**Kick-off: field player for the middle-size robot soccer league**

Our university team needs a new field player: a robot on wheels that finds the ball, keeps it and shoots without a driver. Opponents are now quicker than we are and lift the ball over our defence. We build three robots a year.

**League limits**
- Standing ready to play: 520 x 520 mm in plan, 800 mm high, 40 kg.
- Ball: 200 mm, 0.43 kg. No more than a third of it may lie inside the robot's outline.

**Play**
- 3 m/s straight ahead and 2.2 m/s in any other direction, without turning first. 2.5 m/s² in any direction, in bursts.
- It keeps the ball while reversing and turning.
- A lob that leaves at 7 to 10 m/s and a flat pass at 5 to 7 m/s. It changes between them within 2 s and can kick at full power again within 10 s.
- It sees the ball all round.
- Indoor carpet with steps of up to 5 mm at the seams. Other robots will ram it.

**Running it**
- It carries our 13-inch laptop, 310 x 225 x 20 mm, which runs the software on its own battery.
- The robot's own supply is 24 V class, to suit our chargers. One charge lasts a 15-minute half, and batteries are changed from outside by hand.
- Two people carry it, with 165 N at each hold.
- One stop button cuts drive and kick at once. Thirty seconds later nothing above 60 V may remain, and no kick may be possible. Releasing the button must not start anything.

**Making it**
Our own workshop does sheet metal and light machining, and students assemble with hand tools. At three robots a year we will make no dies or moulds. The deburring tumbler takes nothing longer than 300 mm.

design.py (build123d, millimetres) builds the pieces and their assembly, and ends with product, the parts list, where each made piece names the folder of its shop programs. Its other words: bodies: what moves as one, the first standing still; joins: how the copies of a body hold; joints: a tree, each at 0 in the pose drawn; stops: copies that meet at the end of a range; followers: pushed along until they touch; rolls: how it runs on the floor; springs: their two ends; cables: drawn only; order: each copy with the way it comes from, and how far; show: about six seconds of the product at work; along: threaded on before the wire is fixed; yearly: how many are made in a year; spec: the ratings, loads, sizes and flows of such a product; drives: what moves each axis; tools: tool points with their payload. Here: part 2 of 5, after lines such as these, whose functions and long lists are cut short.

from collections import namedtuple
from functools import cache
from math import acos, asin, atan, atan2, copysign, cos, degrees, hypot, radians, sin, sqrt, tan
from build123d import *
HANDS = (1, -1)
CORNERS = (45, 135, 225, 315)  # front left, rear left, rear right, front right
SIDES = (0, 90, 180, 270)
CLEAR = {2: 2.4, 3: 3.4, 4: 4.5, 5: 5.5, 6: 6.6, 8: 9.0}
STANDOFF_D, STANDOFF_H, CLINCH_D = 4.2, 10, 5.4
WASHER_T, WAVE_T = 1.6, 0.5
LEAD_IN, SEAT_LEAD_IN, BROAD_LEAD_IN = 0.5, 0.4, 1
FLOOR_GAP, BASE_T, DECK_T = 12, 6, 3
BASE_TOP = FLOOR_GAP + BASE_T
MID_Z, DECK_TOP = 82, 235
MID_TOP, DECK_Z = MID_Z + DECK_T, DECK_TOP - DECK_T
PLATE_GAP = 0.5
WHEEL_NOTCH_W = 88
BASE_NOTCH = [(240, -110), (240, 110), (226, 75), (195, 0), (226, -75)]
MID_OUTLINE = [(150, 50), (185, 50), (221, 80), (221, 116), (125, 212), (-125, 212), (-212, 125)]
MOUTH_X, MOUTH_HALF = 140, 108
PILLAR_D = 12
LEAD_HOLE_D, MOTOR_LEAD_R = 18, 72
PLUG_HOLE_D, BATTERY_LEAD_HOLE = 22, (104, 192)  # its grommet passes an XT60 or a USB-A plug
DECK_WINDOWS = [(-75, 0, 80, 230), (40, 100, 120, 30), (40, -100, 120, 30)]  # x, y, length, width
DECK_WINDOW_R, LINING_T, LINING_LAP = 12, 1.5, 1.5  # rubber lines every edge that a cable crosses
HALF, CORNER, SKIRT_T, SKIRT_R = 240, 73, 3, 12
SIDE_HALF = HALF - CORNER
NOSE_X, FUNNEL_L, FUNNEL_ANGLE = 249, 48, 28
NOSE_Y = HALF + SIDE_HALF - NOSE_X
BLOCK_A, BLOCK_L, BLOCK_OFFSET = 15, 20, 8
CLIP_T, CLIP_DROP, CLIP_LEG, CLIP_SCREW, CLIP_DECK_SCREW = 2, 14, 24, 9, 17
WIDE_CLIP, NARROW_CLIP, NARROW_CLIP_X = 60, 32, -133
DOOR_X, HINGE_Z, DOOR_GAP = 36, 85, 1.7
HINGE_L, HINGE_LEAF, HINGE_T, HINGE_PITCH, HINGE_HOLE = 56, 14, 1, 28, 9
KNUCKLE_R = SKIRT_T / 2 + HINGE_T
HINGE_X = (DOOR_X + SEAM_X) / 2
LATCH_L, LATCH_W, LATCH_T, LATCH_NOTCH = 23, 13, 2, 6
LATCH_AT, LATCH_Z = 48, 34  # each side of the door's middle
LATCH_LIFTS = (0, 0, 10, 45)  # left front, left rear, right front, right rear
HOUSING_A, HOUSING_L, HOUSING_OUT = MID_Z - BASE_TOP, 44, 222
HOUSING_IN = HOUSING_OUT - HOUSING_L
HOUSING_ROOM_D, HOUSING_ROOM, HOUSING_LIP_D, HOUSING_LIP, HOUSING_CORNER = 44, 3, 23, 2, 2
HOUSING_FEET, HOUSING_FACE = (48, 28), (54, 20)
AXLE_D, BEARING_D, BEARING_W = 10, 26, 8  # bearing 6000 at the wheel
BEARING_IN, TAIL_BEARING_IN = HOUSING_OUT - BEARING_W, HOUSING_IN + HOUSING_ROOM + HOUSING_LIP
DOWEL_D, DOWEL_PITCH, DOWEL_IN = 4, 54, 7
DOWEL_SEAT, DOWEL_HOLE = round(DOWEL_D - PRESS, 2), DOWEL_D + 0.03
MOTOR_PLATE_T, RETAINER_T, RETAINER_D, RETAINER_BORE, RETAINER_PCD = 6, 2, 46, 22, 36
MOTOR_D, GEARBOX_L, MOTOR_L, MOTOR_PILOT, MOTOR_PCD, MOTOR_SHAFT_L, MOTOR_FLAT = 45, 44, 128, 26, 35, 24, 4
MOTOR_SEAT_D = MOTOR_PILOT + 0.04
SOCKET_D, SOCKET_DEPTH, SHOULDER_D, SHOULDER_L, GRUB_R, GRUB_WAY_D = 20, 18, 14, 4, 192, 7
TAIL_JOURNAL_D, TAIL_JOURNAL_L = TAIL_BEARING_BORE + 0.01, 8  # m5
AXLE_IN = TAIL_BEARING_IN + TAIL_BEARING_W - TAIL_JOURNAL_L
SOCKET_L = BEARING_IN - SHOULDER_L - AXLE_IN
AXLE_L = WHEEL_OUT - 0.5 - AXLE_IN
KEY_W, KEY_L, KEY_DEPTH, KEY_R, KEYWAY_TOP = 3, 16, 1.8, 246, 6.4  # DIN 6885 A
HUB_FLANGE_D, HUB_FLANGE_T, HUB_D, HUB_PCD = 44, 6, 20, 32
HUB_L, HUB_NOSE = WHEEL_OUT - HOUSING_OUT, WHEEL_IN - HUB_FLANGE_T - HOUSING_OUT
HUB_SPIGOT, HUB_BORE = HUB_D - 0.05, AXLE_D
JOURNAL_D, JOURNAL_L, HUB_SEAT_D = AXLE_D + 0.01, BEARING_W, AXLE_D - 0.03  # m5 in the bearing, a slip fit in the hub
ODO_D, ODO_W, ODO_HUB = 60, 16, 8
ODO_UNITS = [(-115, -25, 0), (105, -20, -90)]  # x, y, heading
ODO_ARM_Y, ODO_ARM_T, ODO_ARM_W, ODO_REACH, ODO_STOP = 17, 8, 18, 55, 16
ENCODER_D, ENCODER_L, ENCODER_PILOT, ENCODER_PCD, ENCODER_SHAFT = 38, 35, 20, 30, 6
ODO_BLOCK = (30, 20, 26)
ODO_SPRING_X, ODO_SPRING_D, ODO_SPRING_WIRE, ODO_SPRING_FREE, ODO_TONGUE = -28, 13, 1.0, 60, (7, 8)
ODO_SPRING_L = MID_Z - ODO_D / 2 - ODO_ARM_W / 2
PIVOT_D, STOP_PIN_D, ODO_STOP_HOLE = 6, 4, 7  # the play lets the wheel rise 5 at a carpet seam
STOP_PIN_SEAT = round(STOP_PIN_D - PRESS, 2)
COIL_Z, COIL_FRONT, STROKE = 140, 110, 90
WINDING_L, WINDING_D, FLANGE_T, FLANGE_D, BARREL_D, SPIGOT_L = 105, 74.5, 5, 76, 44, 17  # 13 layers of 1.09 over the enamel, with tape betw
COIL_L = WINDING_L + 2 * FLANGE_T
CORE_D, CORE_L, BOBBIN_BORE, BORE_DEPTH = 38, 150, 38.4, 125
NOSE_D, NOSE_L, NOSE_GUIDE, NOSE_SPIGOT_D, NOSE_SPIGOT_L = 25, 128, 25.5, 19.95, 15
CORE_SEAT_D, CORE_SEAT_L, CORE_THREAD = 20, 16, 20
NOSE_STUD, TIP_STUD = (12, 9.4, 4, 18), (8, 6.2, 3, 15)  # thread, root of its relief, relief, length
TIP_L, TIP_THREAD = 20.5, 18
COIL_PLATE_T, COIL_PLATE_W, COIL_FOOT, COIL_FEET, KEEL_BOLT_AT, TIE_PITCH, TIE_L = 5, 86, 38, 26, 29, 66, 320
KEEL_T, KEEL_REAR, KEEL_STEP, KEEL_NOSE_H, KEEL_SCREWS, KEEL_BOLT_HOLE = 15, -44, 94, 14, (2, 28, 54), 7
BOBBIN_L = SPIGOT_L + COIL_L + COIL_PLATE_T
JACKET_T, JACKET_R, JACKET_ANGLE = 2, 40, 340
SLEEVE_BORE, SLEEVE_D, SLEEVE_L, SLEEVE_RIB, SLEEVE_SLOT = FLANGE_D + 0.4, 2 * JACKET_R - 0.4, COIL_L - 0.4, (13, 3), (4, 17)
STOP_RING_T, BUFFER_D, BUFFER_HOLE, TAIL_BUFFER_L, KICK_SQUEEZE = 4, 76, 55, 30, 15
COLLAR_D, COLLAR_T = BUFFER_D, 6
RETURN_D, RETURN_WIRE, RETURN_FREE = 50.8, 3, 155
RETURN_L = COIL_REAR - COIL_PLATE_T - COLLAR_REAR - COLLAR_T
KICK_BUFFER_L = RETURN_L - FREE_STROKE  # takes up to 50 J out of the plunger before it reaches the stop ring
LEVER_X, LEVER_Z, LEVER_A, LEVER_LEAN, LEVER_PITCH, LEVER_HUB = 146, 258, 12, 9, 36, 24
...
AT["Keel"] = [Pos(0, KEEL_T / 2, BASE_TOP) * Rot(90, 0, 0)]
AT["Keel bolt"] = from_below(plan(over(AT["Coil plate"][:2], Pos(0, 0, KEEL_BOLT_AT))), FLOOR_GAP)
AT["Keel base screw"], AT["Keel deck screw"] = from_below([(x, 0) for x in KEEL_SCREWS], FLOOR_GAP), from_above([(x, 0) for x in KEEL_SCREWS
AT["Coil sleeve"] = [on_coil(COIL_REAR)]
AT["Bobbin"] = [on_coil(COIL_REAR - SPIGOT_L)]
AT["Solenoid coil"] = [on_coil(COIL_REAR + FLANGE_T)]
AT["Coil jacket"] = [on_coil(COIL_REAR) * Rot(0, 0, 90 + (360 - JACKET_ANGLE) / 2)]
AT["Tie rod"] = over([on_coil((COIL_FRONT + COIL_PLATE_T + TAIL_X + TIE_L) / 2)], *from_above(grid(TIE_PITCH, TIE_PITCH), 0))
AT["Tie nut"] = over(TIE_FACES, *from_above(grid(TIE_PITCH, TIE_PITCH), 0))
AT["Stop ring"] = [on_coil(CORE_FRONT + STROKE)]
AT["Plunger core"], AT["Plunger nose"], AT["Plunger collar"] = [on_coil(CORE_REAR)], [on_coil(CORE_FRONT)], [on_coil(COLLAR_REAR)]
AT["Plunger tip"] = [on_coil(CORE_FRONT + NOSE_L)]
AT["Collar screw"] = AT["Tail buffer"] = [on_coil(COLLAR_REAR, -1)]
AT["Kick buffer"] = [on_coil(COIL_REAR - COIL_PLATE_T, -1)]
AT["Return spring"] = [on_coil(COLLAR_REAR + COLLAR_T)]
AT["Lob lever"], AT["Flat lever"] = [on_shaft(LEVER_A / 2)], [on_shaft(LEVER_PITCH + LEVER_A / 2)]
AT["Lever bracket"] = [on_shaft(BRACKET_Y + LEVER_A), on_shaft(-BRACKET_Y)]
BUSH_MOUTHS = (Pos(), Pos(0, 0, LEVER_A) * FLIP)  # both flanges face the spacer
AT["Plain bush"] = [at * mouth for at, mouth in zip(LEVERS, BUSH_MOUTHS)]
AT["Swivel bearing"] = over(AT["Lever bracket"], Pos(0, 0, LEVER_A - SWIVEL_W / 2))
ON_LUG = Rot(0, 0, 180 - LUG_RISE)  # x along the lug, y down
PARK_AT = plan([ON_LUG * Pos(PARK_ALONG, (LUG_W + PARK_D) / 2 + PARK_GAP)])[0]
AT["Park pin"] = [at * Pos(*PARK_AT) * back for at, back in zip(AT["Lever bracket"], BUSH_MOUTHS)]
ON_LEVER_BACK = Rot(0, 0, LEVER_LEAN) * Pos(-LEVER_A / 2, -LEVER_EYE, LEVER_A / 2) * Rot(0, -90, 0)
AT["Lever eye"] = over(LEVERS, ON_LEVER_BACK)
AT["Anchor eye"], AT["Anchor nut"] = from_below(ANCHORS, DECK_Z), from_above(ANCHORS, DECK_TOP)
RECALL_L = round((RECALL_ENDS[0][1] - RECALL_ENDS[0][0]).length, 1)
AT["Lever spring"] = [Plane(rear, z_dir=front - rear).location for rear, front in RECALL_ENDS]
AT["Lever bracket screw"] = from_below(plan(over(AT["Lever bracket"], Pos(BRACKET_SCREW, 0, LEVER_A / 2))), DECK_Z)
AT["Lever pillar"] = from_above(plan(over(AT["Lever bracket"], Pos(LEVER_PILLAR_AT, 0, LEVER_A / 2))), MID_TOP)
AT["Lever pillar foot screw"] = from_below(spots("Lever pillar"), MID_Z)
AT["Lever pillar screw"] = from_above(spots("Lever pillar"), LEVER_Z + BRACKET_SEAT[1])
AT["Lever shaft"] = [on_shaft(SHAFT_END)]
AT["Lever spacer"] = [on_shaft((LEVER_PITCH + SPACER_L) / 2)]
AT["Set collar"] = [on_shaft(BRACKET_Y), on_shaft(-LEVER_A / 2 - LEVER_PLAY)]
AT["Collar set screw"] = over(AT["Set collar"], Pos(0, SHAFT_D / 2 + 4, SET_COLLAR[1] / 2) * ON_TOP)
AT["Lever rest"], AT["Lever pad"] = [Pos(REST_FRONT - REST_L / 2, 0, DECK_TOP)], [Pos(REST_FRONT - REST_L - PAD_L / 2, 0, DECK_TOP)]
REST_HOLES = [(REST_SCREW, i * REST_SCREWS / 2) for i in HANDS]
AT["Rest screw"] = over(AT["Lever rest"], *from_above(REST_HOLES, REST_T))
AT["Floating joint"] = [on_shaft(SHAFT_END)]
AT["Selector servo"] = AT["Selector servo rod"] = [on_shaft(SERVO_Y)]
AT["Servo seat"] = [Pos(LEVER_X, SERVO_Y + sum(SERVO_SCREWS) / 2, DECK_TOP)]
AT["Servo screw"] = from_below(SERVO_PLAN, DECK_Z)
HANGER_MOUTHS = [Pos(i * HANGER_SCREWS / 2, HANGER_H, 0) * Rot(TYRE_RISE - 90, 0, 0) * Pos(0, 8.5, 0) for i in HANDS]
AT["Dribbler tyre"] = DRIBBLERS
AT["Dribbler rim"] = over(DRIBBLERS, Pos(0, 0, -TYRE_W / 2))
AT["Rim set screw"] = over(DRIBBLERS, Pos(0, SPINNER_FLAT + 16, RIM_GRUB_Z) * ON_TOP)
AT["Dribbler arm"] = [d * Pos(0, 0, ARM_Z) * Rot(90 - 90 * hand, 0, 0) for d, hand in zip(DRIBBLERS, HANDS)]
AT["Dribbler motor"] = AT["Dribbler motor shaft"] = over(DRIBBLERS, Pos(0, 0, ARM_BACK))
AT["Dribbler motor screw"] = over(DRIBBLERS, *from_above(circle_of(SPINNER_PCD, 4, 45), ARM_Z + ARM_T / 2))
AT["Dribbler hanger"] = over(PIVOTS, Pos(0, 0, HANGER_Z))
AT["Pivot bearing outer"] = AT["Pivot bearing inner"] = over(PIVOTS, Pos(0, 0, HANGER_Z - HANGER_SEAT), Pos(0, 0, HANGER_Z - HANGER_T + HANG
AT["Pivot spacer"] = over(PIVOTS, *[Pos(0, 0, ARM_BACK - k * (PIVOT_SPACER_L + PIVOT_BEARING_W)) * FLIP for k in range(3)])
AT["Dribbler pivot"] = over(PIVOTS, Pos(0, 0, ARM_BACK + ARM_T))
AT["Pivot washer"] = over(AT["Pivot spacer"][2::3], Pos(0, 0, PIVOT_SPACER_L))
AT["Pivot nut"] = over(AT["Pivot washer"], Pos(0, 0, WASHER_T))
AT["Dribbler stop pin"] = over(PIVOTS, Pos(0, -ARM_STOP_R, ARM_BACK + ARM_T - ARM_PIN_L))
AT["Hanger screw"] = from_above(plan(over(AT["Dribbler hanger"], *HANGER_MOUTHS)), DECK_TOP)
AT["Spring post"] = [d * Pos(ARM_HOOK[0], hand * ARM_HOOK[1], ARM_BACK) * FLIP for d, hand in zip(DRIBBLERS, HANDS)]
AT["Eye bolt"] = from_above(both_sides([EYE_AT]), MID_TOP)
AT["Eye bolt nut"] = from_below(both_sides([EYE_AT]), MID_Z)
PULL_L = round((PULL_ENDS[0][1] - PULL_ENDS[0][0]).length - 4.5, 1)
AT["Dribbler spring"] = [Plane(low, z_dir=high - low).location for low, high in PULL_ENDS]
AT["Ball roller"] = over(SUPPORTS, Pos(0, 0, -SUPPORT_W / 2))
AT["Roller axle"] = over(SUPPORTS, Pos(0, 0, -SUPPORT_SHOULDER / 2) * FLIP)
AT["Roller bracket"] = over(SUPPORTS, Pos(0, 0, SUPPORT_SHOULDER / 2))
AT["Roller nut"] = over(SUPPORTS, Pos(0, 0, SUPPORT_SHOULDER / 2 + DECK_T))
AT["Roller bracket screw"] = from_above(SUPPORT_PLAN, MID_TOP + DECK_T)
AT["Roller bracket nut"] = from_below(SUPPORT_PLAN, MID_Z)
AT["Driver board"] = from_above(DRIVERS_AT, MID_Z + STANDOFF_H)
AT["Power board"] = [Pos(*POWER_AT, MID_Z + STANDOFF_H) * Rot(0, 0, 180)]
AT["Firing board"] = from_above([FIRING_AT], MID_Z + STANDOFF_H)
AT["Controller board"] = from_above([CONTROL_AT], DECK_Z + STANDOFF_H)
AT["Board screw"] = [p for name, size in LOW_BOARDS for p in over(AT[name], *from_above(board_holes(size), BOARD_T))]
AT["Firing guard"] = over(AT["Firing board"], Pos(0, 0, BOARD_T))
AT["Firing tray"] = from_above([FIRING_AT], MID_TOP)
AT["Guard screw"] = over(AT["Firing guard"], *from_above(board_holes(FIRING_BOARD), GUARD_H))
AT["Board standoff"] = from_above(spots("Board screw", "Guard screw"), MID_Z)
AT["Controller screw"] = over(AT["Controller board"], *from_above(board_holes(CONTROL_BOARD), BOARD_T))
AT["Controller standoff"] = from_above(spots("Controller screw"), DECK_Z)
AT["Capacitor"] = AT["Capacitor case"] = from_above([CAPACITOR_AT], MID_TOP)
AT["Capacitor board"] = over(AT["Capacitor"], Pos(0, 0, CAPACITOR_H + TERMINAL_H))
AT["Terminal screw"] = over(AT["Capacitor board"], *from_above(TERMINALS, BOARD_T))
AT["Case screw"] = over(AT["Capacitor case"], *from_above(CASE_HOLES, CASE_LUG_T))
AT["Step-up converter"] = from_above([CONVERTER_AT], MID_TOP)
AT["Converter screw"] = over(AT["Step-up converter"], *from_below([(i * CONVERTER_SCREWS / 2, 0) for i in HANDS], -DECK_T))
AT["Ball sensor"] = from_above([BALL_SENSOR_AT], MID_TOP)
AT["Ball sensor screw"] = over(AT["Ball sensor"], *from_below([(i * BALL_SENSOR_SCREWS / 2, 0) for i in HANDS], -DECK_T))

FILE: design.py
AT["Ranger bracket"] = [frame((0, hand * RANGER_Y, RANGER_Z), (hand, 0, 0), (0, -hand, 0)) for hand in HANDS]
AT["Ultrasonic ranger"] = over(AT["Ranger bracket"], Pos(0, 0, BRACKET_T))
RANGER_HOLES = [(i * RANGER_SCREWS[0], i * RANGER_SCREWS[1]) for i in HANDS]
AT["Ranger screw"] = over(AT["Ultrasonic ranger"], *from_above(RANGER_HOLES, BOARD_T))
AT["Ranger bracket screw"] = from_above(plan(over(AT["Ranger bracket"], *[Pos(i * RANGER_FOOT_SCREWS[0], 0, RANGER_FOOT_SCREWS[1]) for i in HANDS])), MID_TOP + BRACKET_T)
AT["Display"] = from_above([DISPLAY_AT], DECK_TOP)
AT["Display screw"] = over(AT["Display"], *from_below([(0, i * DISPLAY_SCREWS / 2) for i in HANDS], -DECK_T))
AT["Menu button"] = from_above(BUTTONS_AT, DECK_TOP)
AT["Menu button nut"] = from_below(BUTTONS_AT, DECK_Z)
AT["Start button"], AT["Start button nut"] = from_above([START_AT], DECK_TOP), from_below([START_AT], DECK_Z)
AT["Main switch"] = from_above([MAIN_SWITCH_AT], DECK_TOP)

# Laptop: x up the tray's underside from its rear lip
TRAY = Pos(LAPTOP_AT[0], 0, LAPTOP_AT[1]) * Rot(0, -LAPTOP_TILT, 0)
AT["Laptop tray"] = [TRAY]
AT["Laptop"] = [TRAY * Pos(2 * TRAY_T + LAPTOP[0] / 2, 0, TRAY_T)]
AT["Laptop strap"] = [TRAY * Pos(LAPTOP_STRAP, 0, 0)]
LEG_TOPS = [(TRAY * Pos(s, 0, LEG_HOLE)).position for s in LEG_STATIONS]
AT["Short tray leg"], AT["Long tray leg"] = [[frame((top.X, hand * TRAY_HALF, top.Z), (-hand, 0, 0), (0, hand, 0)) for hand in HANDS] for top in LEG_TOPS]
LEGS = AT["Short tray leg"] + AT["Long tray leg"]
AT["Tray screw"] = over(LEGS, Pos(0, 0, -TRAY_T) * FLIP)
AT["Tray leg screw"] = from_above(plan(over(LEGS, *[Pos(i * LEG_SCREWS, 0, LEG_FOOT_SCREW) for i in HANDS])), DECK_TOP + LEG_T)


# Skirt: a wall's frame lies on its outer face at floor level, y up, z inward
def wall(x, y, facing):
    return Pos(x, y, 0) * Rot(0, 0, facing) * frame((0, 0, 0), (0, -1, 0), (-1, 0, 0))


def on_side(hand, x, z):
    return wall(0, hand * HALF, hand * 90) * Pos(hand * x, z, 0)


def on_funnel(hand, along, z):
    return wall(NOSE_X, hand * NOSE_Y, -hand * FUNNEL_ANGLE) * Pos(hand * along, z, 0)


def on_rear(y, z):
    return wall(-HALF, 0, 180) * Pos(y, z, 0)


LOW_FIX, HIGH_FIX = BASE_TOP + BLOCK_A / 2, DECK_Z - BLOCK_A / 2
FIXINGS = {  # each skirt screw, and the way that its block runs from it
    **{f"{side} corner skirt": [(on_side(hand, 137, z), hand) for z in (LOW_FIX, HIGH_FIX)] + [(on_funnel(hand, 27, z), hand) for z in (LOW_FIX, HIGH_FIX)]
       for side, hand in zip(("Left", "Right"), HANDS)},
    **{f"{side} side skirt": [(on_side(hand, -134, LOW_FIX), -hand), (on_side(hand, 92, HIGH_FIX), -hand)] for side, hand in zip(("Left", "Right"), HANDS)},
    "Rear skirt": [(on_rear(hand * 134, z), hand) for hand in HANDS for z in (LOW_FIX, HIGH_FIX)],
}
ALL_FIXINGS = [fixing for panel in FIXINGS.values() for fixing in panel]
AT["Left corner skirt"] = AT["Left side skirt"] = [on_side(1, 0, 0)]
AT["Right corner skirt"] = AT["Right side skirt"] = [on_side(-1, 0, 0)]
AT["Rear skirt"] = [on_rear(0, 0)]
AT["Skirt screw"] = [at * FLIP for at, _ in ALL_FIXINGS]
AT["Skirt block"] = [at * Pos(0, 0, SKIRT_T) * Rot(0, 0, 90 - 90 * way) for at, way in sorted(ALL_FIXINGS, key=lambda f: round(f[0].position.Z))]
BLOCKS = plan(over(AT["Skirt block"], Pos(BLOCK_OFFSET, 0, BLOCK_A / 2)))
AT["Low block screw"] = from_below(BLOCKS[: len(BLOCKS) // 2], FLOOR_GAP)
AT["High block screw"] = from_above(BLOCKS[len(BLOCKS) // 2 :], DECK_TOP)
AT["Wide skirt clip"] = [on_side(hand, 0, z) * Pos(0, 0, -CLIP_T) * Rot(0, 0, turn) for z, turn in ((DECK_TOP, 180), (FLOOR_GAP, 0)) for hand in HANDS]
AT["Narrow skirt clip"] = [on_side(hand, NARROW_CLIP_X, DECK_TOP) * Pos(0, 0, -CLIP_T) * Rot(0, 0, 180) for hand in HANDS]
CLIP_HOLES = [clip * Pos(i * (w / 2 - 8), 0, 0) for name, w in (("Wide skirt clip", WIDE_CLIP), ("Narrow skirt clip", NARROW_CLIP)) for clip in AT[name] for i in HANDS]
AT["Clip skirt screw"] = over(CLIP_HOLES, Pos(0, CLIP_SCREW, 0) * FLIP)
AT["Clip deck screw"] = over(CLIP_HOLES, Pos(0, -CLIP_T, CLIP_DECK_SCREW) * Rot(90, 0, 0))
HINGES = [on_side(hand, HINGE_X, HINGE_Z) * Pos(0, 0, SKIRT_T / 2) for hand in HANDS]
AT["Hinge fixed leaf"] = AT["Hinge door leaf"] = HINGES
AT["Battery door"] = over(HINGES, Pos(0, 0, -SKIRT_T / 2))
AT["Door pad"] = [on_side(hand, BATTERY_AT[0], DOOR_PAD_Z) * Pos(0, 0, SKIRT_T) for hand in HANDS]
for name, way in (("Hinge", 1), ("Door", -1)):
    AT[f"{name} screw"] = over(HINGES, *from_below([(i * HINGE_PITCH / 2, way * HINGE_HOLE) for i in HANDS], -SKIRT_T / 2))
    AT[f"{name} nut"] = over(HINGES, *from_above([(i * HINGE_PITCH / 2, way * HINGE_HOLE) for i in HANDS], KNUCKLE_R))
LATCHES = [(hand, way) for hand in HANDS for way in HANDS]  # way is 1 for a front latch
LATCH_PIVOTS = [on_side(hand, HINGE_X + way * LATCH_AT, LATCH_Z) * FLIP for hand, way in LATCHES]
KEEPERS = [(i * (LATCH_AT - LATCH_L), LATCH_Z - HINGE_Z) for i in HANDS]
AT["Door latch"] = [at * Pos(0, 0, LATCH_T / 2) * FLIP * Rot(0, 90 + 90 * hand * way, 0) * Rot(0, 0, lift) for at, (hand, way), lift in zip(LATCH_PIVOTS, LATCHES, LATCH_LIFTS)]
AT["Latch washer"] = over(LATCH_PIVOTS, Pos(0, 0, LATCH_T))
AT["Latch screw"] = over(LATCH_PIVOTS, Pos(0, 0, LATCH_T + WAVE_T))
AT["Latch nut"] = over(LATCH_PIVOTS, Pos(0, 0, -SKIRT_T) * FLIP)
AT["Keeper screw"] = over(AT["Battery door"], *from_below(KEEPERS, 0))

# Tower
STRUTS = [Rot(0, 0, a) * frame((STRUT_R, 0, DECK_TOP), (0, 1, 0), (cos(radians(STRUT_LEAN)), 0, sin(radians(STRUT_LEAN)))) for a in CORNERS]
STOP_STRUT = STRUTS[2]
GUSSET_HOLES = [(i * GUSSET_PITCH / 2, GUSSET_Y - s) for s in GUSSET_ROWS for i in HANDS]
STOP_HOLES = [(STOP_SCREWS[0], STOP_AT[1] + i * STOP_SCREWS[1] / 2) for i in HANDS]
FOOT_HOLES = [(-FOOT_L + 6, i * FOOT_SCREWS / 2) for i in HANDS]
AT["Strut"], AT["Stop strut"] = [s for s in STRUTS if s is not STOP_STRUT], [STOP_STRUT]
AT["Strut foot"] = [Rot(0, 0, a) * Pos(FOOT_R, 0, DECK_TOP) for a in CORNERS]
AT["Foot screw"] = over(AT["Strut foot"], *from_below(FOOT_HOLES, -DECK_T))
AT["Strut screw"] = over(STRUTS, *[Pos(0, y, 0) for y in STRUT_FOOT_SCREWS])
AT["Gusset screw"] = over(STRUTS, *from_above(GUSSET_HOLES, CAMERA_DECK_T))
AT["Cover tape"] = over(STRUTS, Pos(0, (COVER_FROM + COVER_TO) / 2, 0))
AT["Cover strip"] = over(AT["Cover tape"], Pos(0, 0, TAPE_T + COVER_T))
AT["Cable clip"] = over(STRUTS[1:3], *from_below([(0, up) for up in CABLE_CLIPS_AT], -STRUT_T))
AT["Handle screw"] = over(STRUTS, Pos(0, up_strut(HANDLE_END_Z), HANDLE_T))

PANEL_LEAN = degrees(atan(tan(radians(STRUT_LEAN)) / sqrt(2)))
PANEL_EDGE = degrees(atan(sin(radians(PANEL_LEAN))))
PANEL_FOLD = degrees(acos(cos(radians(STRUT_LEAN)) * cos(radians(PANEL_LEAN)) / sqrt(2) + sin(radians(STRUT_LEAN)) * sin(radians(PANEL_LEAN))))


class Span:
    """A sheet across the front of the tower, folded onto both struts at reach from their middles. Its origin is level with the point that lies up the fold by "start"."""

    def __init__(self, t, reach, start, lift=0):
        self.t, self.reach, self.start = t, reach, start
        corner = (STRUTS[3] * Pos(reach, start, lift + t)).position
        self.half = -corner.Y
        self.place = frame((corner.X, 0, corner.Z), (0, -1, 0), (-cos(radians(PANEL_LEAN)), 0, -sin(radians(PANEL_LEAN))))

    def flat(self, across, up):
        """Where a point of the strut's face lies in the blank."""
        out, rise = self.reach - across - deduction(PANEL_FOLD, self.t, self.t), up - self.start
        c, s = polar(1, PANEL_EDGE)
        return self.half + out * c - rise * s, out * s + rise * c

    def bends(self, low, high):
        middle = self.reach - deduction(PANEL_FOLD, self.t, self.t) / 2
        a, b = self.flat(middle, low), self.flat(middle, high)
        return [Bend((i * a[0], a[1]), (i * b[0], b[1]), PANEL_FOLD, self.t) for i in HANDS]


COVER = Span(COVER_T, STRUT_W / 2 + setback(PANEL_FOLD, COVER_T, COVER_T), COVER_FROM, TAPE_T)
HANDLE = Span(HANDLE_T, HANDLE_REACH, up_strut(HANDLE_TOP_Z))
AT["Cover panel"] = [Rot(0, 0, a) * COVER.place for a in SIDES]
AT["Handle"] = [Rot(0, 0, hand * 90) * HANDLE.place for hand in HANDS]

STOP = STOP_STRUT * Pos(*STOP_AT, -STRUT_T)
AT["Stop bracket"] = [STOP * Pos(0, 0, -STOP_T)]
AT["Stop switch"] = AT["Stop button"] = [STOP]
AT["Stop switch nut"] = [STOP * Pos(0, 0, -STOP_T) * FLIP]
AT["Stop bracket screw"] = over([STOP_STRUT], *from_below(STOP_HOLES, -STRUT_T - STOP_T))

# Camera deck and cage
UNDER_DECK = CAMERA_DECK_Z - CAMERA_DECK_T
ADJUSTERS = circle_of(2 * ADJUST_R, 3, 90)
CAMERA_HOLES = [(0, i * CAMERA_SCREWS / 2) for i in HANDS]
RIM_HOLES = [polar((TOP_D - RIM_W) / 2, i * RIM_SCREW_ANGLE) for i in HANDS]
AT["Camera deck"] = [Pos(0, 0, CAMERA_DECK_Z) * FLIP]
CAGE_HOLES = circle_of(2 * CAGE_SCREW_R, 4, 45)
AT["Cage tube"] = [Pos(0, 0, CAMERA_DECK_Z + CAGE_FLANGE)]
AT["Cage ring"] = [Pos(0, 0, CAMERA_DECK_Z), Pos(0, 0, TOP_Z) * FLIP]
AT["Cage foot screw"] = from_below(CAGE_HOLES, UNDER_DECK)
AT["Cage head screw"] = from_above(CAGE_HOLES, TOP_Z + TOP_T)
AT["Top plate"], AT["Lid ring"], AT["Lid"] = [Pos(0, 0, TOP_Z)], [Pos(0, 0, TOP_Z + TOP_T)], [Pos(0, 0, TOP_Z + TOP_T + RING_T)]
AT["Lid screw"] = from_above(circle_of((RING_D + RING_BORE) / 2, 4), TOP_Z + TOP_T + RING_T + LID_T)
AT["Rim arc"] = [Rot(0, 0, a) * Pos(0, 0, TOP_Z - RIM_H) for a in SIDES]
AT["Rim screw"] = over(AT["Rim arc"], *from_above(RIM_HOLES, RIM_H + TOP_T))
AT["Mirror"] = [Pos(0, 0, MIRROR_Z) * FLIP]
MIRROR_H = round(MIRROR_FLANGE + MIRROR_SPIGOT + MIRROR_A * (hypot(1, MIRROR_D / 2 / MIRROR_B) - 1), 1)
AT["Mirror needle"] = [Pos(0, 0, MIRROR_Z - MIRROR_H + NEEDLE_DEPTH) * FLIP]
AT["Clear tube"], AT["Tube mount"] = [Pos(0, 0, TUBE_Z)], [Pos(0, 0, MOUNT_Z)]
AT["Lens screw"] = [Rot(0, 0, a) * Pos(LENS_D / 2 + 10, 0, MOUNT_Z + MOUNT_SCREWS[0]) * Rot(0, 90, 0) for a in SIDES]
AT["Tube screw"] = [Rot(0, 0, a) * Pos(TUBE_D / 2 + 4, 0, MOUNT_Z + MOUNT_SCREWS[1]) * Rot(0, 90, 0) for a in SIDES]
AT["Camera holder"], AT["Camera"] = [Pos(0, 0, HOLDER_Z)], [Pos(0, 0, HOLDER_Z + HOLDER_T)]
AT["Camera grommet"] = from_above([CAMERA_LEAD], UNDER_DECK)
AT["Camera screw"] = from_below(CAMERA_HOLES, HOLDER_Z)
AT["Adjusting screw"] = from_above(ADJUSTERS, HOLDER_Z + HOLDER_T)
AT["Adjusting bush"] = from_above(ADJUSTERS, CAMERA_DECK_Z)
AT["Adjusting nut"] = from_below(ADJUSTERS, UNDER_DECK)
CHANNEL_FRAME = frame((*CHANNEL_AT, UNDER_DECK - CHANNEL[2] / 2), (-1, 0, 0), (0, 1, 0))
AT["Sensor channel"] = [CHANNEL_FRAME]
AT["Channel screw"] = from_above(plan(over([CHANNEL_FRAME], *[Pos(i * CHANNEL_SCREWS[0] / 2, 0, CHANNEL_SCREWS[1]) for i in HANDS])), CAMERA_DECK_Z)
AT["Front camera"] = [CHANNEL_FRAME * Pos(0, 0, CHANNEL_T)]
FRONT_CAMERA_HOLES = [(i * CHANNEL_HOLES[0], i * CHANNEL_HOLES[1] / 2) for i in HANDS]
AT["Front camera screw"] = over([CHANNEL_FRAME], *from_below(FRONT_CAMERA_HOLES, 0))
COMPASS_PLAN = plan(over([CHANNEL_FRAME], *[Pos(i * COMPASS_SCREWS / 2, 0, CHANNEL_SCREWS[1]) for i in HANDS]))
AT["Compass spacer"] = from_below(COMPASS_PLAN, UNDER_DECK - CHANNEL[2])
AT["Heading sensor"] = from_below([(CHANNEL_AT[0], CHANNEL_AT[1] + CHANNEL_SCREWS[1])], UNDER_DECK - CHANNEL[2] - COMPASS_DROP)
AT["Compass screw"] = from_below(COMPASS_PLAN, UNDER_DECK - CHANNEL[2] - COMPASS_DROP - BOARD_T)


# ---------------------------------------------------------------- made pieces: frame

Sheet = namedtuple("Sheet", "blank t bends base", defaults=[(0, 0)])


def seen_from(piece, places):
    return [AT[piece][0].inverse() * p for p in places]


def inside_skirt():
    """The outline of base plate and top deck before the mouth is cut."""
    end = on_funnel(1, FUNNEL_L, 0).position
    left = [(end.X, end.Y), (NOSE_X, NOSE_Y), (SIDE_HALF, HALF), (-SIDE_HALF, HALF), (-HALF, SIDE_HALF)]
    with BuildSketch() as outline:
        Polygon(*left, *[(x, -y) for x, y in reversed(left)], align=None)
        fillet([v for v in outline.vertices() if abs(v.Y) > end.Y + 1], SKIRT_R + SKIRT_T)
        offset(amount=-SKIRT_T - PLATE_GAP, kind=Kind.INTERSECTION)
    return outline.sketch


def make_base_plate():
    with BuildPart() as plate:
        with BuildSketch():
            add(inside_skirt())
            Polygon(*BASE_NOTCH, align=None, mode=Mode.SUBTRACT)
            with PolarLocations(HOUSING_OUT + 4 + 50, 4, 45):
                RectangleRounded(100, WHEEL_NOTCH_W, 6, mode=Mode.SUBTRACT)
            with Locations(*[Pos(x, y) * Rot(0, 0, a) * Pos(-4, 26) for x, y, a in ODO_UNITS]):
                RectangleRounded(72, 76, 6, mode=Mode.SUBTRACT)
            with Locations(*both_sides([(-30, 130)])):
                RectangleRounded(90, 70, 15, mode=Mode.SUBTRACT)  # takes the line sensor's lead
            for d, names in (
                (GRUB_WAY_D + 1, ("Axle set screw",)),  # a key reaches it from below with nothing taken off
                (CLEAR[6], ("Keel bolt",)),
                (CLEAR[5], ("Block base screw", "Pillar base screw", "Keel base screw")),
                (CLEAR[4], ("Low block screw", "Odometry block screw")),
                (4, ("Battery tray screw",)),
                (3, ("Line sensor screw",)),
            ):
                with Locations(*spots(*names)):
                    Circle(d / 2, mode=Mode.SUBTRACT)
            with Locations(*plan(p for p in AT["Clip deck screw"] if p.position.Z < BASE_TOP)):
                Circle(3 / 2, mode=Mode.SUBTRACT)
        extrude(amount=BASE_T)
    return plate.part


def make_middle_deck():
    with BuildPart() as deck:
        with BuildSketch() as outline:
            Polygon(*MID_OUTLINE, *[(x, -y) for x, y in reversed(MID_OUTLINE)], align=None)
            fillet(outline.vertices(), 5)
            with PolarLocations(HOUSING_OUT + 1 + 25, 4, 45):
                RectangleRounded(50, WHEEL_NOTCH_W, 5, mode=Mode.SUBTRACT)
            for d, names in (
                (PLUG_HOLE_D, ("Battery grommet",)),
                (LEAD_HOLE_D, ("Grommet",)),
                (CLEAR[6], ("Spring guide screw", "Keel bolt")),
                (CLEAR[5], ("Block deck screw", "Short pillar screw", "Coil plate screw", "Keel deck screw", "Lever pillar foot screw")),
                (CLEAR[4], ("Roller bracket screw", "Eye bolt")),
                (CLEAR[3], ("Converter screw", "Ball sensor screw")),
                (STANDOFF_D, ("Board standoff",)),
                (3, ("Ranger bracket screw", "Case screw")),
            ):
                with Locations(*spots(*names)):
                    Circle(d / 2, mode=Mode.SUBTRACT)
        extrude(amount=DECK_T)
    return deck.part


def make_top_deck():
    end = on_funnel(1, FUNNEL_L, 0).position
    mouth = [(MOUTH_X, MOUTH_HALF), (end.X - 20, MOUTH_HALF), (end.X + 4, end.Y + 6)]
    with BuildPart() as deck:
        with BuildSketch() as outline:
            add(inside_skirt())
            Polygon(*mouth, *[(x, -y) for x, y in reversed(mouth)], align=None, mode=Mode.SUBTRACT)
            fillet([v for v in outline.vertices() if abs(v.X - MOUTH_X) < 0.01], 6)
            for x, y, length, width in DECK_WINDOWS:
                with Locations((x, y)):
                    RectangleRounded(length, width, DECK_WINDOW_R, mode=Mode.SUBTRACT)
            with Locations(MAIN_SWITCH_AT):
                Rectangle(*MAIN_SWITCH_HOLE, mode=Mode.SUBTRACT)
            for d, names in (
                (LEAD_HOLE_D, ("Display",)),
                (BUTTON_HOLE, ("Menu button", "Start button")),
                (CLEAR[5], ("Long pillar screw", "Lever bracket screw", "Lever pillar screw")),
                (CLEAR[4], ("High block screw", "Hanger screw", "Foot screw", "Anchor eye")),
                (CLEAR[3], ("Servo screw", "Display screw")),
                (STANDOFF_D, ("Controller standoff",)),
                (3, ("Tray leg screw", "Rest screw")),
            ):
                with Locations(*spots(*names)):
                    Circle(d / 2, mode=Mode.SUBTRACT)
            with Locations(*plan(p for p in AT["Clip deck screw"] if p.position.Z > DECK_Z)):
                Circle(3 / 2, mode=Mode.SUBTRACT)
        extrude(amount=DECK_T)
    return deck.part


def pillar(length, d=PILLAR_D):
    with BuildPart() as post:
        Cylinder(d / 2, length, align=UP)
        chamfer(post.edges().filter_by(GeomType.CIRCLE), LEAD_IN)
        with Locations(Pos(0, 0, length), FLIP):
            Tapped(5, 12)
    return post.part


def make_long_pillar():
    return pillar(DECK_Z - BASE_TOP)


def make_short_pillar():
    return pillar(MID_Z - BASE_TOP)


def make_lever_pillar():
    return pillar(DECK_Z - MID_TOP, LEVER_PILLAR_D)

# ---------------------------------------------------------------- made pieces: drive units and odometry


def make_bearing_block():
    with BuildPart() as block:
        with BuildSketch():
            RectangleRounded(HOUSING_A, HOUSING_A, HOUSING_CORNER)
            Circle(HOUSING_LIP_D / 2, mode=Mode.SUBTRACT)
        extrude(amount=HOUSING_L)
        Cylinder(HOUSING_ROOM_D / 2, HOUSING_ROOM, align=UP, mode=Mode.SUBTRACT)
        with Locations((0, 0, HOUSING_L)):
            Cylinder(BEARING_D / 2, HOUSING_OUT - TAIL_BEARING_IN, align=DOWN, mode=Mode.SUBTRACT)  # H7; lip and retainer hold the axle by its two bearings
        chamfer([e for e in block.edges().filter_by(GeomType.CIRCLE).group_by(Axis.Z)[-1] if e.is_closed], SEAT_LEAD_IN)
        with Locations(*from_above(circle_of(RETAINER_PCD, 3, 90), HOUSING_L)):
            Tapped(3, 7)
        with Locations(*from_below(grid(*HOUSING_FACE), 0)):
            Tapped(4, 12)
        with Locations(*[Pos(t, way * HOUSING_A / 2, r - HOUSING_IN) * Rot(-90 * way, 0, 0) for t, r in HOUSING_SPOTS for way in HANDS]):
            Tapped(5, 11)
        with Locations(*from_below(DOWELS, 0)):
            Drilled(DOWEL_SEAT, DOWEL_IN + 0.5)
        with Locations(Pos(0, -HOUSING_A / 2, GRUB_R - HOUSING_IN) * Rot(90, 0, 0)):
            Drilled(GRUB_WAY_D, HOUSING_A / 2 - SOCKET_D / 2)  # way in for the set screw
    return block.part


def make_motor_plate():
    with BuildPart() as plate:
        with BuildSketch():
            RectangleRounded(HOUSING_A + 4, HOUSING_A - 8, 6)
            Circle(MOTOR_SEAT_D / 2, mode=Mode.SUBTRACT)  # with the dowels it sets the motor on the axle's line
            with Locations(*DOWELS):
                Circle(DOWEL_HOLE / 2, mode=Mode.SUBTRACT)
            with Locations(*circle_of(MOTOR_PCD, 4, 45), *grid(*HOUSING_FACE)):
                Circle(CLEAR[4] / 2, mode=Mode.SUBTRACT)
        extrude(amount=MOTOR_PLATE_T)
    return plate.part


def make_bearing_retainer():
    with BuildPart() as ring:
        with BuildSketch():
            Circle(RETAINER_D / 2)
            Circle(RETAINER_BORE / 2, mode=Mode.SUBTRACT)
            with PolarLocations(RETAINER_PCD / 2, 3, 90):
                Circle(CLEAR[3] / 2, mode=Mode.SUBTRACT)
        extrude(amount=RETAINER_T)
    return ring.part


def make_axle():
    with BuildPart() as axle:
        Cylinder(TAIL_JOURNAL_D / 2, TAIL_JOURNAL_L, align=UP)
        with Locations((0, 0, TAIL_JOURNAL_L)):
            Cylinder(SOCKET_D / 2, SOCKET_L - TAIL_JOURNAL_L, align=UP)
        Cylinder(SHOULDER_D / 2, SOCKET_L + SHOULDER_L, align=UP)
        Cylinder(JOURNAL_D / 2, SOCKET_L + SHOULDER_L + JOURNAL_L, align=UP)
        Cylinder(HUB_SEAT_D / 2, AXLE_L, align=UP)
        ends = axle.edges().filter_by(GeomType.CIRCLE).sort_by(Axis.Z)
        chamfer([ends[0], ends[-1]], LEAD_IN)
        with Locations(FLIP):
            Drilled(AXLE_D, SOCKET_DEPTH)  # H7 socket for the motor's 10 mm shaft
        with Locations((0, 0, AXLE_L)):
            Tapped(5, 11)
        with Locations(Pos(0, 0, GRUB_R - AXLE_IN) * ON_TOP):
            Cylinder(5 / 2, SOCKET_D, align=UP, mode=Mode.SUBTRACT)
        with BuildSketch(Plane((0, AXLE_D / 2 - KEY_DEPTH, KEY_R - AXLE_IN), (0, 0, 1), (0, 1, 0))):
            SlotOverall(KEY_L, KEY_W)
        extrude(amount=KEY_W, mode=Mode.SUBTRACT)
    return axle.part


def make_wheel_hub():
    with BuildPart() as hub:
        Cylinder(SHOULDER_D / 2, HUB_NOSE, align=UP)
        with Locations((0, 0, HUB_NOSE)):
            Cylinder(HUB_FLANGE_D / 2, HUB_FLANGE_T, align=UP)
            Cylinder(HUB_SPIGOT / 2, HUB_L - HUB_NOSE, align=UP)
        chamfer(hub.edges().filter_by(GeomType.CIRCLE).sort_by(Axis.Z)[-1], LEAD_IN)
        with BuildSketch():
            Circle(HUB_BORE / 2)
            Rectangle(KEY_W, KEYWAY_TOP, align=(Align.CENTER, Align.MIN))
            with PolarLocations(HUB_PCD / 2, 4, 45):
                Circle(4 / 2)
        extrude(amount=HUB_L, mode=Mode.SUBTRACT)
    return hub.part


def make_odometry_arm():
    with BuildPart() as arm:
        with BuildSketch():
            Circle(ENCODER_D / 2 + 2)
            with Locations((-(ODO_REACH + ODO_STOP) / 2, 0)):
                SlotCenterToCenter(ODO_REACH + ODO_STOP, ODO_ARM_W)
            with Locations((ODO_SPRING_X, ODO_ARM_W / 2)):
                Rectangle(ODO_TONGUE[0], 2 * ODO_TONGUE[1])
            Circle((ENCODER_PILOT + 0.3) / 2, mode=Mode.SUBTRACT)
            with PolarLocations(ENCODER_PCD / 2, 3):
                Circle(CLEAR[3] / 2, mode=Mode.SUBTRACT)
            with Locations((-ODO_REACH, 0)):
                Circle(PIVOT_D / 2, mode=Mode.SUBTRACT)
            with Locations((-ODO_REACH - ODO_STOP, 0)):
                Circle(ODO_STOP_HOLE / 2, mode=Mode.SUBTRACT)
        extrude(amount=ODO_ARM_T)
    return arm.part


def make_odometry_block():
    length, width, height = ODO_BLOCK
    foot = BASE_TOP - ODO_D / 2
    with BuildPart() as block:
        with Locations((0, foot + height / 2, 0)):
            Box(length, height, width, align=DOWN)
        with Locations((ODO_STOP / 2, 0, 0)):
            Tapped(5, 12)
        with Locations((-ODO_STOP / 2, 0, -width / 2)):
            Cylinder(STOP_PIN_SEAT / 2, width, mode=Mode.SUBTRACT)
        with Locations(*[Pos(0, foot, -z) * Rot(90, 0, 0) for z in ODO_FEET]):
            Tapped(4, 12)
    return block.part


def coil_spring(outer, wire, length):
    with BuildPart() as spring:
        Cylinder(outer / 2, length, align=UP)
        Cylinder(outer / 2 - wire, length, align=UP, mode=Mode.SUBTRACT)
    return spring.part


def make_odometry_spring():
    return coil_spring(ODO_SPRING_D, ODO_SPRING_WIRE, ODO_SPRING_L)


def battery_tray(hand):
    width, length, _ = BATTERY
    high = 20
    with BuildPart() as tray:
        with Locations((0, -hand * TRAY_WALL / 2)):
            Box(width + 0.6 + 2 * TRAY_WALL, length + 0.6 + TRAY_WALL, high, align=UP)
        with BuildSketch():
            for x, y in TRAY_EARS:
                with Locations((x - x / abs(x) * EAR_D / 2, hand * y)):
                    SlotCenterToCenter(EAR_D, EAR_D)
        extrude(amount=TRAY_WALL)
        with Locations((0, hand * TRAY_WALL / 2, TRAY_WALL)):
            Box(width + 0.6, length + 0.6 + TRAY_WALL, high, align=UP, mode=Mode.SUBTRACT)
        with Locations(*[(x, hand * y, TRAY_WALL) for x, y in TRAY_EARS]):
            Hole(CLEAR[4] / 2, TRAY_WALL)
    return tray.part


def make_left_battery_tray():
    return battery_tray(1)


def make_right_battery_tray():
    return battery_tray(-1)


# ---------------------------------------------------------------- made pieces: kicker


def angle_sheet(t, width, top, drop, foot, corner, holes=(), foot_holes=(), radius=None):
    """An upright from y = top down to a square corner at y = -drop, with a foot toward +z. Holes are (x, y, d); on the foot, y counts from the upright's outer face."""
    radius = radius or t
    heel = -drop + deduction(90, radius, t)
    with BuildSketch() as blank:
        with Locations((0, (top + heel - foot) / 2)):
            Rectangle(width, top - heel + foot)
        fillet(blank.vertices().group_by(Axis.Y)[-1], corner)
        fillet(blank.vertices().group_by(Axis.Y)[0], min(corner, 3))
        for x, y, d in [*holes, *[(x, heel - s, d) for x, s, d in foot_holes]]:
            with Locations((x, y)):
                Circle(d / 2, mode=Mode.SUBTRACT)
    line = -drop + deduction(90, radius, t) / 2
    return Sheet(blank.sketch, t, [Bend((-width / 2 - 1, line), (width / 2 + 1, line), 90, radius)], (0, top - 1))


def bent(sheet):
    with BuildPart() as piece:
        add(folded(*sheet))
    return piece.part


def coil_plate_sheet():
    holes = [(0, 0, BARREL_D + 0.3), *[(x, y, CLEAR[5]) for x, y in grid(TIE_PITCH, TIE_PITCH)]]
    feet = [(0, KEEL_BOLT_AT, 6), *[(i * COIL_FEET, COIL_FEET, 5) for i in HANDS]]
    return angle_sheet(COIL_PLATE_T, COIL_PLATE_W, COIL_PLATE_W / 2, COIL_Z - MID_TOP, COIL_FOOT, 9, holes, feet)


def make_coil_plate():
    return bent(coil_plate_sheet())


def make_keel():
    """A web between base plate and middle deck, under the solenoid: it takes the 370 N m of a kick that misses the ball."""
    height, front = MID_Z - BASE_TOP, COIL_FRONT + COIL_PLATE_T
    step = height - KEEL_NOSE_H
    with BuildPart() as keel:
        with BuildSketch() as outline:
            Polygon((KEEL_REAR, 0), (KEEL_STEP, 0), (KEEL_STEP, step), (front, step), (front, height), (KEEL_REAR, height), align=None)  # its nose passes over an odometry wheel
            fillet([v for v in outline.vertices() if abs(v.Y - step) < 0.01], 3)
        extrude(amount=KEEL_T)
        with Locations(*seen_from("Keel", over(AT["Keel base screw"], Pos(0, 0, -BASE_T)) + over(AT["Keel deck screw"], Pos(0, 0, -DECK_T)))):
            Tapped(5, 12)
        with Locations(*seen_from("Keel", AT["Keel bolt"])):
            Hole(KEEL_BOLT_HOLE / 2, BASE_T + height)
    return keel.part


def make_bobbin():
    with BuildPart() as bobbin:
        Cylinder(BARREL_D / 2, BOBBIN_L, align=UP)
        with Locations((0, 0, SPIGOT_L), (0, 0, SPIGOT_L + FLANGE_T + WINDING_L)):
            Cylinder(FLANGE_D / 2, FLANGE_T, align=UP)
        Cylinder(BOBBIN_BORE / 2, BORE_DEPTH, align=UP, mode=Mode.SUBTRACT)
        Cylinder(NOSE_GUIDE / 2, BOBBIN_L, align=UP, mode=Mode.SUBTRACT)
        chamfer(bobbin.edges().filter_by(GeomType.CIRCLE).group_by(Axis.Z)[0], LEAD_IN)
    return bobbin.part


def make_coil_jacket():
    with BuildPart() as jacket:
        with BuildSketch(Plane.XZ):
            with Locations((JACKET_R, 0)):
                Rectangle(JACKET_T, COIL_L, align=(Align.MIN, Align.MIN))
        revolve(axis=Axis.Z, revolution_arc=JACKET_ANGLE)  # the gap stops eddy currents and lets the leads out
    return jacket.part


def make_coil_sleeve():
    """Insulates the winding from the jacket; its rib shuts the jacket's gap, but for a slot that the leads lie in."""
    with BuildPart() as sleeve:
        with BuildSketch():
            Circle(SLEEVE_D / 2)
            Rectangle(SLEEVE_RIB[0], JACKET_R + SLEEVE_RIB[1], align=(Align.CENTER, Align.MIN))
            Circle(SLEEVE_BORE / 2, mode=Mode.SUBTRACT)
        extrude(amount=SLEEVE_L)
        with BuildSketch(Plane.XZ):
            with Locations((0, SLEEVE_L)):
                SlotOverall(2 * SLEEVE_SLOT[1], SLEEVE_SLOT[0], rotation=90)
        extrude(amount=-SLEEVE_D, mode=Mode.SUBTRACT)
    return sleeve.part


def flat_ring(outer, inner, t):
    with BuildPart() as ring:
        with BuildSketch():
            Circle(outer / 2)
            Circle(inner / 2, mode=Mode.SUBTRACT)
        extrude(amount=t)
    return ring.part


def make_stop_ring():
    return flat_ring(BOBBIN_BORE + 0.2, NOSE_D + 3, STOP_RING_T)


def make_kick_buffer():
    return flat_ring(BUFFER_D, BUFFER_HOLE, KICK_BUFFER_L)


def make_tail_buffer():
    return flat_ring(BUFFER_D, BUFFER_HOLE, TAIL_BUFFER_L)


def make_plunger_core():
    with BuildPart() as core:
        Cylinder(CORE_D / 2, CORE_L, align=UP)
        chamfer(core.edges().filter_by(GeomType.CIRCLE), BROAD_LEAD_IN)
        with Locations((0, 0, CORE_L)):
            Cylinder(CORE_SEAT_D / 2, CORE_SEAT_L, align=DOWN, mode=Mode.SUBTRACT)
        chamfer(core.edges().filter_by(GeomType.CIRCLE).group_by(Axis.Z)[-1].sort_by(SortBy.RADIUS)[0], LEAD_IN)
        with Locations((0, 0, CORE_L - CORE_SEAT_L)):
            Tapped(NOSE_STUD[0], CORE_THREAD)
        with Locations(FLIP):
            Tapped(8, 16)
    return core.part


def stud_section(size, top):
    """The half section of a threaded stud with its relief, from its tip up to the shoulder at top."""
    d, root, relief, length = size
    tip = top - length
    return [(0, tip), (root / 2, tip), (d / 2, tip + (d - root) / 2), (d / 2, top - relief), (root / 2, top - relief), (root / 2, top)]


def make_plunger_nose():
    """Its spigot takes the lever's side thrust into the core, so the stud only holds it on."""
    r, spigot = NOSE_D / 2, NOSE_SPIGOT_D / 2
    with BuildPart() as nose:
        with BuildSketch(Plane.XZ):
            Polygon(*stud_section(NOSE_STUD, -NOSE_SPIGOT_L), (spigot - LEAD_IN, -NOSE_SPIGOT_L), (spigot, LEAD_IN - NOSE_SPIGOT_L), (spigot, 0), (r, 0), (r, NOSE_L), (0, NOSE_L), align=None)
        revolve(axis=Axis.Z)
        with Locations((0, 0, NOSE_L)):
            Tapped(TIP_STUD[0], TIP_THREAD)
    return nose.part


def make_plunger_tip():
    r = NOSE_D / 2
    with BuildPart() as tip:
        with BuildSketch(Plane.XZ):
            with BuildLine():
                Polyline((0, TIP_L), *stud_section(TIP_STUD, 0), (r, 0), (r, TIP_L - r))
                RadiusArc((r, TIP_L - r), (0, TIP_L), -r)
            make_face()
        revolve(axis=Axis.Z)
    return tip.part


def make_plunger_collar():
    with BuildPart() as collar:
        Cylinder(COLLAR_D / 2, COLLAR_T, align=UP)
        Cylinder(BARREL_D / 2, 2 * COLLAR_T, align=UP)
        chamfer(collar.edges().filter_by(GeomType.CIRCLE).sort_by(Axis.Z)[-1], BROAD_LEAD_IN)
        Cylinder(CLEAR[8] / 2, 2 * COLLAR_T, align=UP, mode=Mode.SUBTRACT)
    return collar.part


def make_return_spring():
    return coil_spring(RETURN_D, RETURN_WIRE, RETURN_L)


def lever(length, toe, mouth):
    knee = polar(length, LEVER_LEAN - 90)
    with BuildPart() as bar:
        with BuildSketch():
            Circle(LEVER_HUB / 2)
            with Locations(Rot(0, 0, LEVER_LEAN - 90) * Pos(length / 2, 0)):
                SlotCenterToCenter(length, LEVER_A)
            if toe:
                with Locations(Pos(*knee) * Rot(0, 0, -TOE_ANGLE) * Pos(toe / 2, 0)):
                    SlotCenterToCenter(toe, LEVER_A)
            with Locations(ON_LUG * Pos(LUG_L / 2, 0)):
                SlotCenterToCenter(LUG_L, LUG_W)  # lands on the pad at the end of the swing
            Circle(BUSH_SEAT / 2, mode=Mode.SUBTRACT)
        extrude(amount=LEVER_A)
        with Locations(mouth):
            Cone(BUSH_SEAT / 2 + SEAT_LEAD_IN, BUSH_SEAT / 2, SEAT_LEAD_IN, align=UP, mode=Mode.SUBTRACT)
        with Locations(ON_LEVER_BACK):
            Hole(4 / 2, LEVER_A)
    return bar.part


def make_lob_lever():
    return lever(LOB_L, TOE_L, BUSH_MOUTHS[0])


def make_flat_lever():
    return lever(FLAT_L, 0, BUSH_MOUTHS[1])

def make_lever_bracket():
    rear, front = BRACKET_FOOT
    foot, seat, r = DECK_TOP - LEVER_Z, BRACKET_SEAT[1], LEVER_HUB / 2
    with BuildPart() as bracket:
        with BuildSketch() as outline:
            Polygon((rear, foot), (front, foot), (r, -r), (r, r), (-r, r), BRACKET_SEAT, (rear, seat), align=None)
            fillet([v for v in outline.vertices() if v.Y > foot + 1 and v.X > BRACKET_SCREW], 8)
            fillet([v for v in outline.vertices() if abs(v.Y - seat) < 0.01], 2)
            Circle(SWIVEL_HOLE / 2, mode=Mode.SUBTRACT)
            with Locations(PARK_AT):
                Circle(PARK_SEAT / 2, mode=Mode.SUBTRACT)
        extrude(amount=LEVER_A)
        with Locations((0, 0, LEVER_A)):
            Cylinder(SWIVEL_SEAT / 2, SWIVEL_DEPTH, align=DOWN, mode=Mode.SUBTRACT)
            Cone(SWIVEL_SEAT / 2, SWIVEL_SEAT / 2 + SEAT_LEAD_IN, SEAT_LEAD_IN, align=DOWN, mode=Mode.SUBTRACT)
        with Locations(Pos(BRACKET_SCREW, foot, LEVER_A / 2) * Rot(90, 0, 0)):
            Tapped(5, 11)
        with Locations(Pos(LEVER_PILLAR_AT, seat, LEVER_A / 2) * ON_TOP):
            Hole(CLEAR[5] / 2)
    return bracket.part


def make_lever_shaft():
    with BuildPart() as shaft:
        Cylinder(SHAFT_D / 2, SHAFT_L, align=UP)
        chamfer(shaft.edges().filter_by(GeomType.CIRCLE), LEAD_IN)
        with Locations(FLIP):
            Tapped(4, 10)
    return shaft.part


def make_lever_spacer():
    return flat_ring(SET_COLLAR[0], SPACER_BORE, SPACER_L)


def make_lever_pad():
    with BuildPart() as pad:
        with BuildSketch():
            RectangleRounded(PAD_L, PAD_W, 2)
        extrude(amount=PAD_T)
    return pad.part


def make_lever_rest():
    """The springs hold the levers against it, and they slide along it as the selector moves."""
    with BuildPart() as rest:
        with BuildSketch():
            RectangleRounded(REST_L, PAD_W, 2)
            with Locations(*REST_HOLES):
                Circle(CLEAR[3] / 2, mode=Mode.SUBTRACT)
        extrude(amount=REST_T)
    return rest.part


def make_lever_spring():
    return coil_spring(RECALL_D, RECALL_WIRE, RECALL_L)


SERVO_SEAT_L = SERVO_SCREWS[1] - SERVO_SCREWS[0] + 16


def make_servo_seat():
    with BuildPart() as seat:
        Box(SERVO_A, SERVO_SEAT_L, SERVO_SEAT_H, align=UP)
        with Locations(*[(0, z - sum(SERVO_SCREWS) / 2, SERVO_SEAT_H) for z in SERVO_SCREWS]):
            Hole(CLEAR[3] / 2)
    return seat.part


# ---------------------------------------------------------------- made pieces: dribblers


def make_dribbler_arm():
    px, py = ARM_PIVOT
    with BuildPart() as arm:
        with BuildSketch():
            Circle(ARM_BOSS / 2)
            with Locations(Rot(0, 0, degrees(atan2(py, px))) * Pos(hypot(px, py) / 2, 0)):
                SlotCenterToCenter(hypot(px, py), ARM_W)
            with Locations(Pos(px, py) * Rot(0, 0, -90 - ARM_SWING / 2) * Pos(ARM_STOP_R / 2 - 1, 0)):
                SlotCenterToCenter(ARM_STOP_R - 2, ARM_W + 1)
            with BuildLine(mode=Mode.PRIVATE) as stop_path:
                CenterArc(ARM_PIVOT, ARM_STOP_R, -90 - ARM_SWING + 0.4, ARM_SWING - 0.8)
            SlotArc(stop_path.edge(), ARM_PIN_D + 0.3, mode=Mode.SUBTRACT)
            Circle((SPINNER_PILOT + 0.2) / 2, mode=Mode.SUBTRACT)
            with PolarLocations(SPINNER_PCD / 2, 4, 45):
                Circle(CLEAR[3] / 2, mode=Mode.SUBTRACT)
            with Locations(ARM_PIVOT):
                Circle(ARM_AXLE_D / 2, mode=Mode.SUBTRACT)
            with Locations(ARM_HOOK):
                Circle(4 / 2, mode=Mode.SUBTRACT)
        extrude(amount=ARM_T / 2, both=True)
    return arm.part


def make_dribbler_hanger():
    back = HANGER_H + HANGER_T * tan(radians(TYRE_RISE))
    with BuildPart() as hanger:
        with BuildSketch(Plane.YZ):
            Polygon((-HANGER_BELOW, 0), (-HANGER_BELOW, -HANGER_T), (back, -HANGER_T), (HANGER_H, 0), align=None)
        extrude(amount=HANGER_W / 2, both=True)
        with Locations((0, 0, -HANGER_T), (0, 0, -HANGER_SEAT)):
            Cylinder(PIVOT_SEAT_D / 2, HANGER_SEAT, align=UP, mode=Mode.SUBTRACT)  # N7 seats of two 608 bearings
        mouths = hanger.edges().filter_by(GeomType.CIRCLE).sort_by(Axis.Z)
        chamfer([mouths[0], mouths[-1]], SEAT_LEAD_IN)
        Cylinder(HANGER_HOLE / 2, HANGER_T, align=DOWN, mode=Mode.SUBTRACT)
        with Locations((0, -ARM_STOP_R)):
            Cylinder(ARM_PIN_SEAT / 2, HANGER_T, align=DOWN, mode=Mode.SUBTRACT)
        with Locations(*HANGER_MOUTHS):
            Tapped(4, 10.5)
    return hanger.part


def make_pivot_spacer():
    return flat_ring(PIVOT_SPACER_D, PIVOT_SPACER_BORE, PIVOT_SPACER_L)


def make_dribbler_rim():
    with BuildPart() as rim:
        Cylinder(RIM_D / 2, TYRE_W, align=UP)
        chamfer(rim.edges().filter_by(GeomType.CIRCLE), BROAD_LEAD_IN)
        with Locations((0, 0, TYRE_W)):
            Cylinder(RIM_DISH[0] / 2, RIM_DISH[1], align=DOWN, mode=Mode.SUBTRACT)
        Cylinder(SPINNER_SHAFT / 2, TYRE_W, align=UP, mode=Mode.SUBTRACT)
        with Locations(Pos(0, 0, TYRE_W / 2 + RIM_GRUB_Z) * ON_TOP):
            Cylinder(5 / 2, RIM_D, align=UP, mode=Mode.SUBTRACT)
    return rim.part


def make_dribbler_spring():
    return coil_spring(PULL_D, PULL_WIRE, PULL_L)


def make_ball_roller():
    with BuildPart() as roller:
        Cylinder(SUPPORT_D / 2, SUPPORT_W, align=UP)
        fillet(roller.edges().filter_by(GeomType.CIRCLE), SUPPORT_EDGE)
        Cylinder(SUPPORT_BORE / 2, SUPPORT_W, align=UP, mode=Mode.SUBTRACT)
    return roller.part


def roller_bracket_sheet():
    feet = [(i * SUPPORT_SCREWS[0], SUPPORT_SCREWS[1], CLEAR[4]) for i in HANDS]
    return angle_sheet(DECK_T, SUPPORT_BRACKET_W, 11, SUPPORT_AT[2] - MID_TOP, SUPPORT_FOOT, 10, [(0, 0, 5)], feet)


def make_roller_bracket():
    return bent(roller_bracket_sheet())


# ---------------------------------------------------------------- made pieces: electrics and laptop tray


def bare_board(size):
    with BuildPart() as board:
        with BuildSketch():
            RectangleRounded(*size, BOARD_CORNER)
            with Locations(*board_holes(size)):
                Circle(3.2 / 2, mode=Mode.SUBTRACT)
        extrude(amount=BOARD_T)
    return board.part


def make_driver_board():
    return bare_board(DRIVER_BOARD)


def make_power_board():
    return bare_board(POWER_BOARD)


def make_firing_board():
    return bare_board(FIRING_BOARD)


def make_controller_board():
    return bare_board(CONTROL_BOARD)
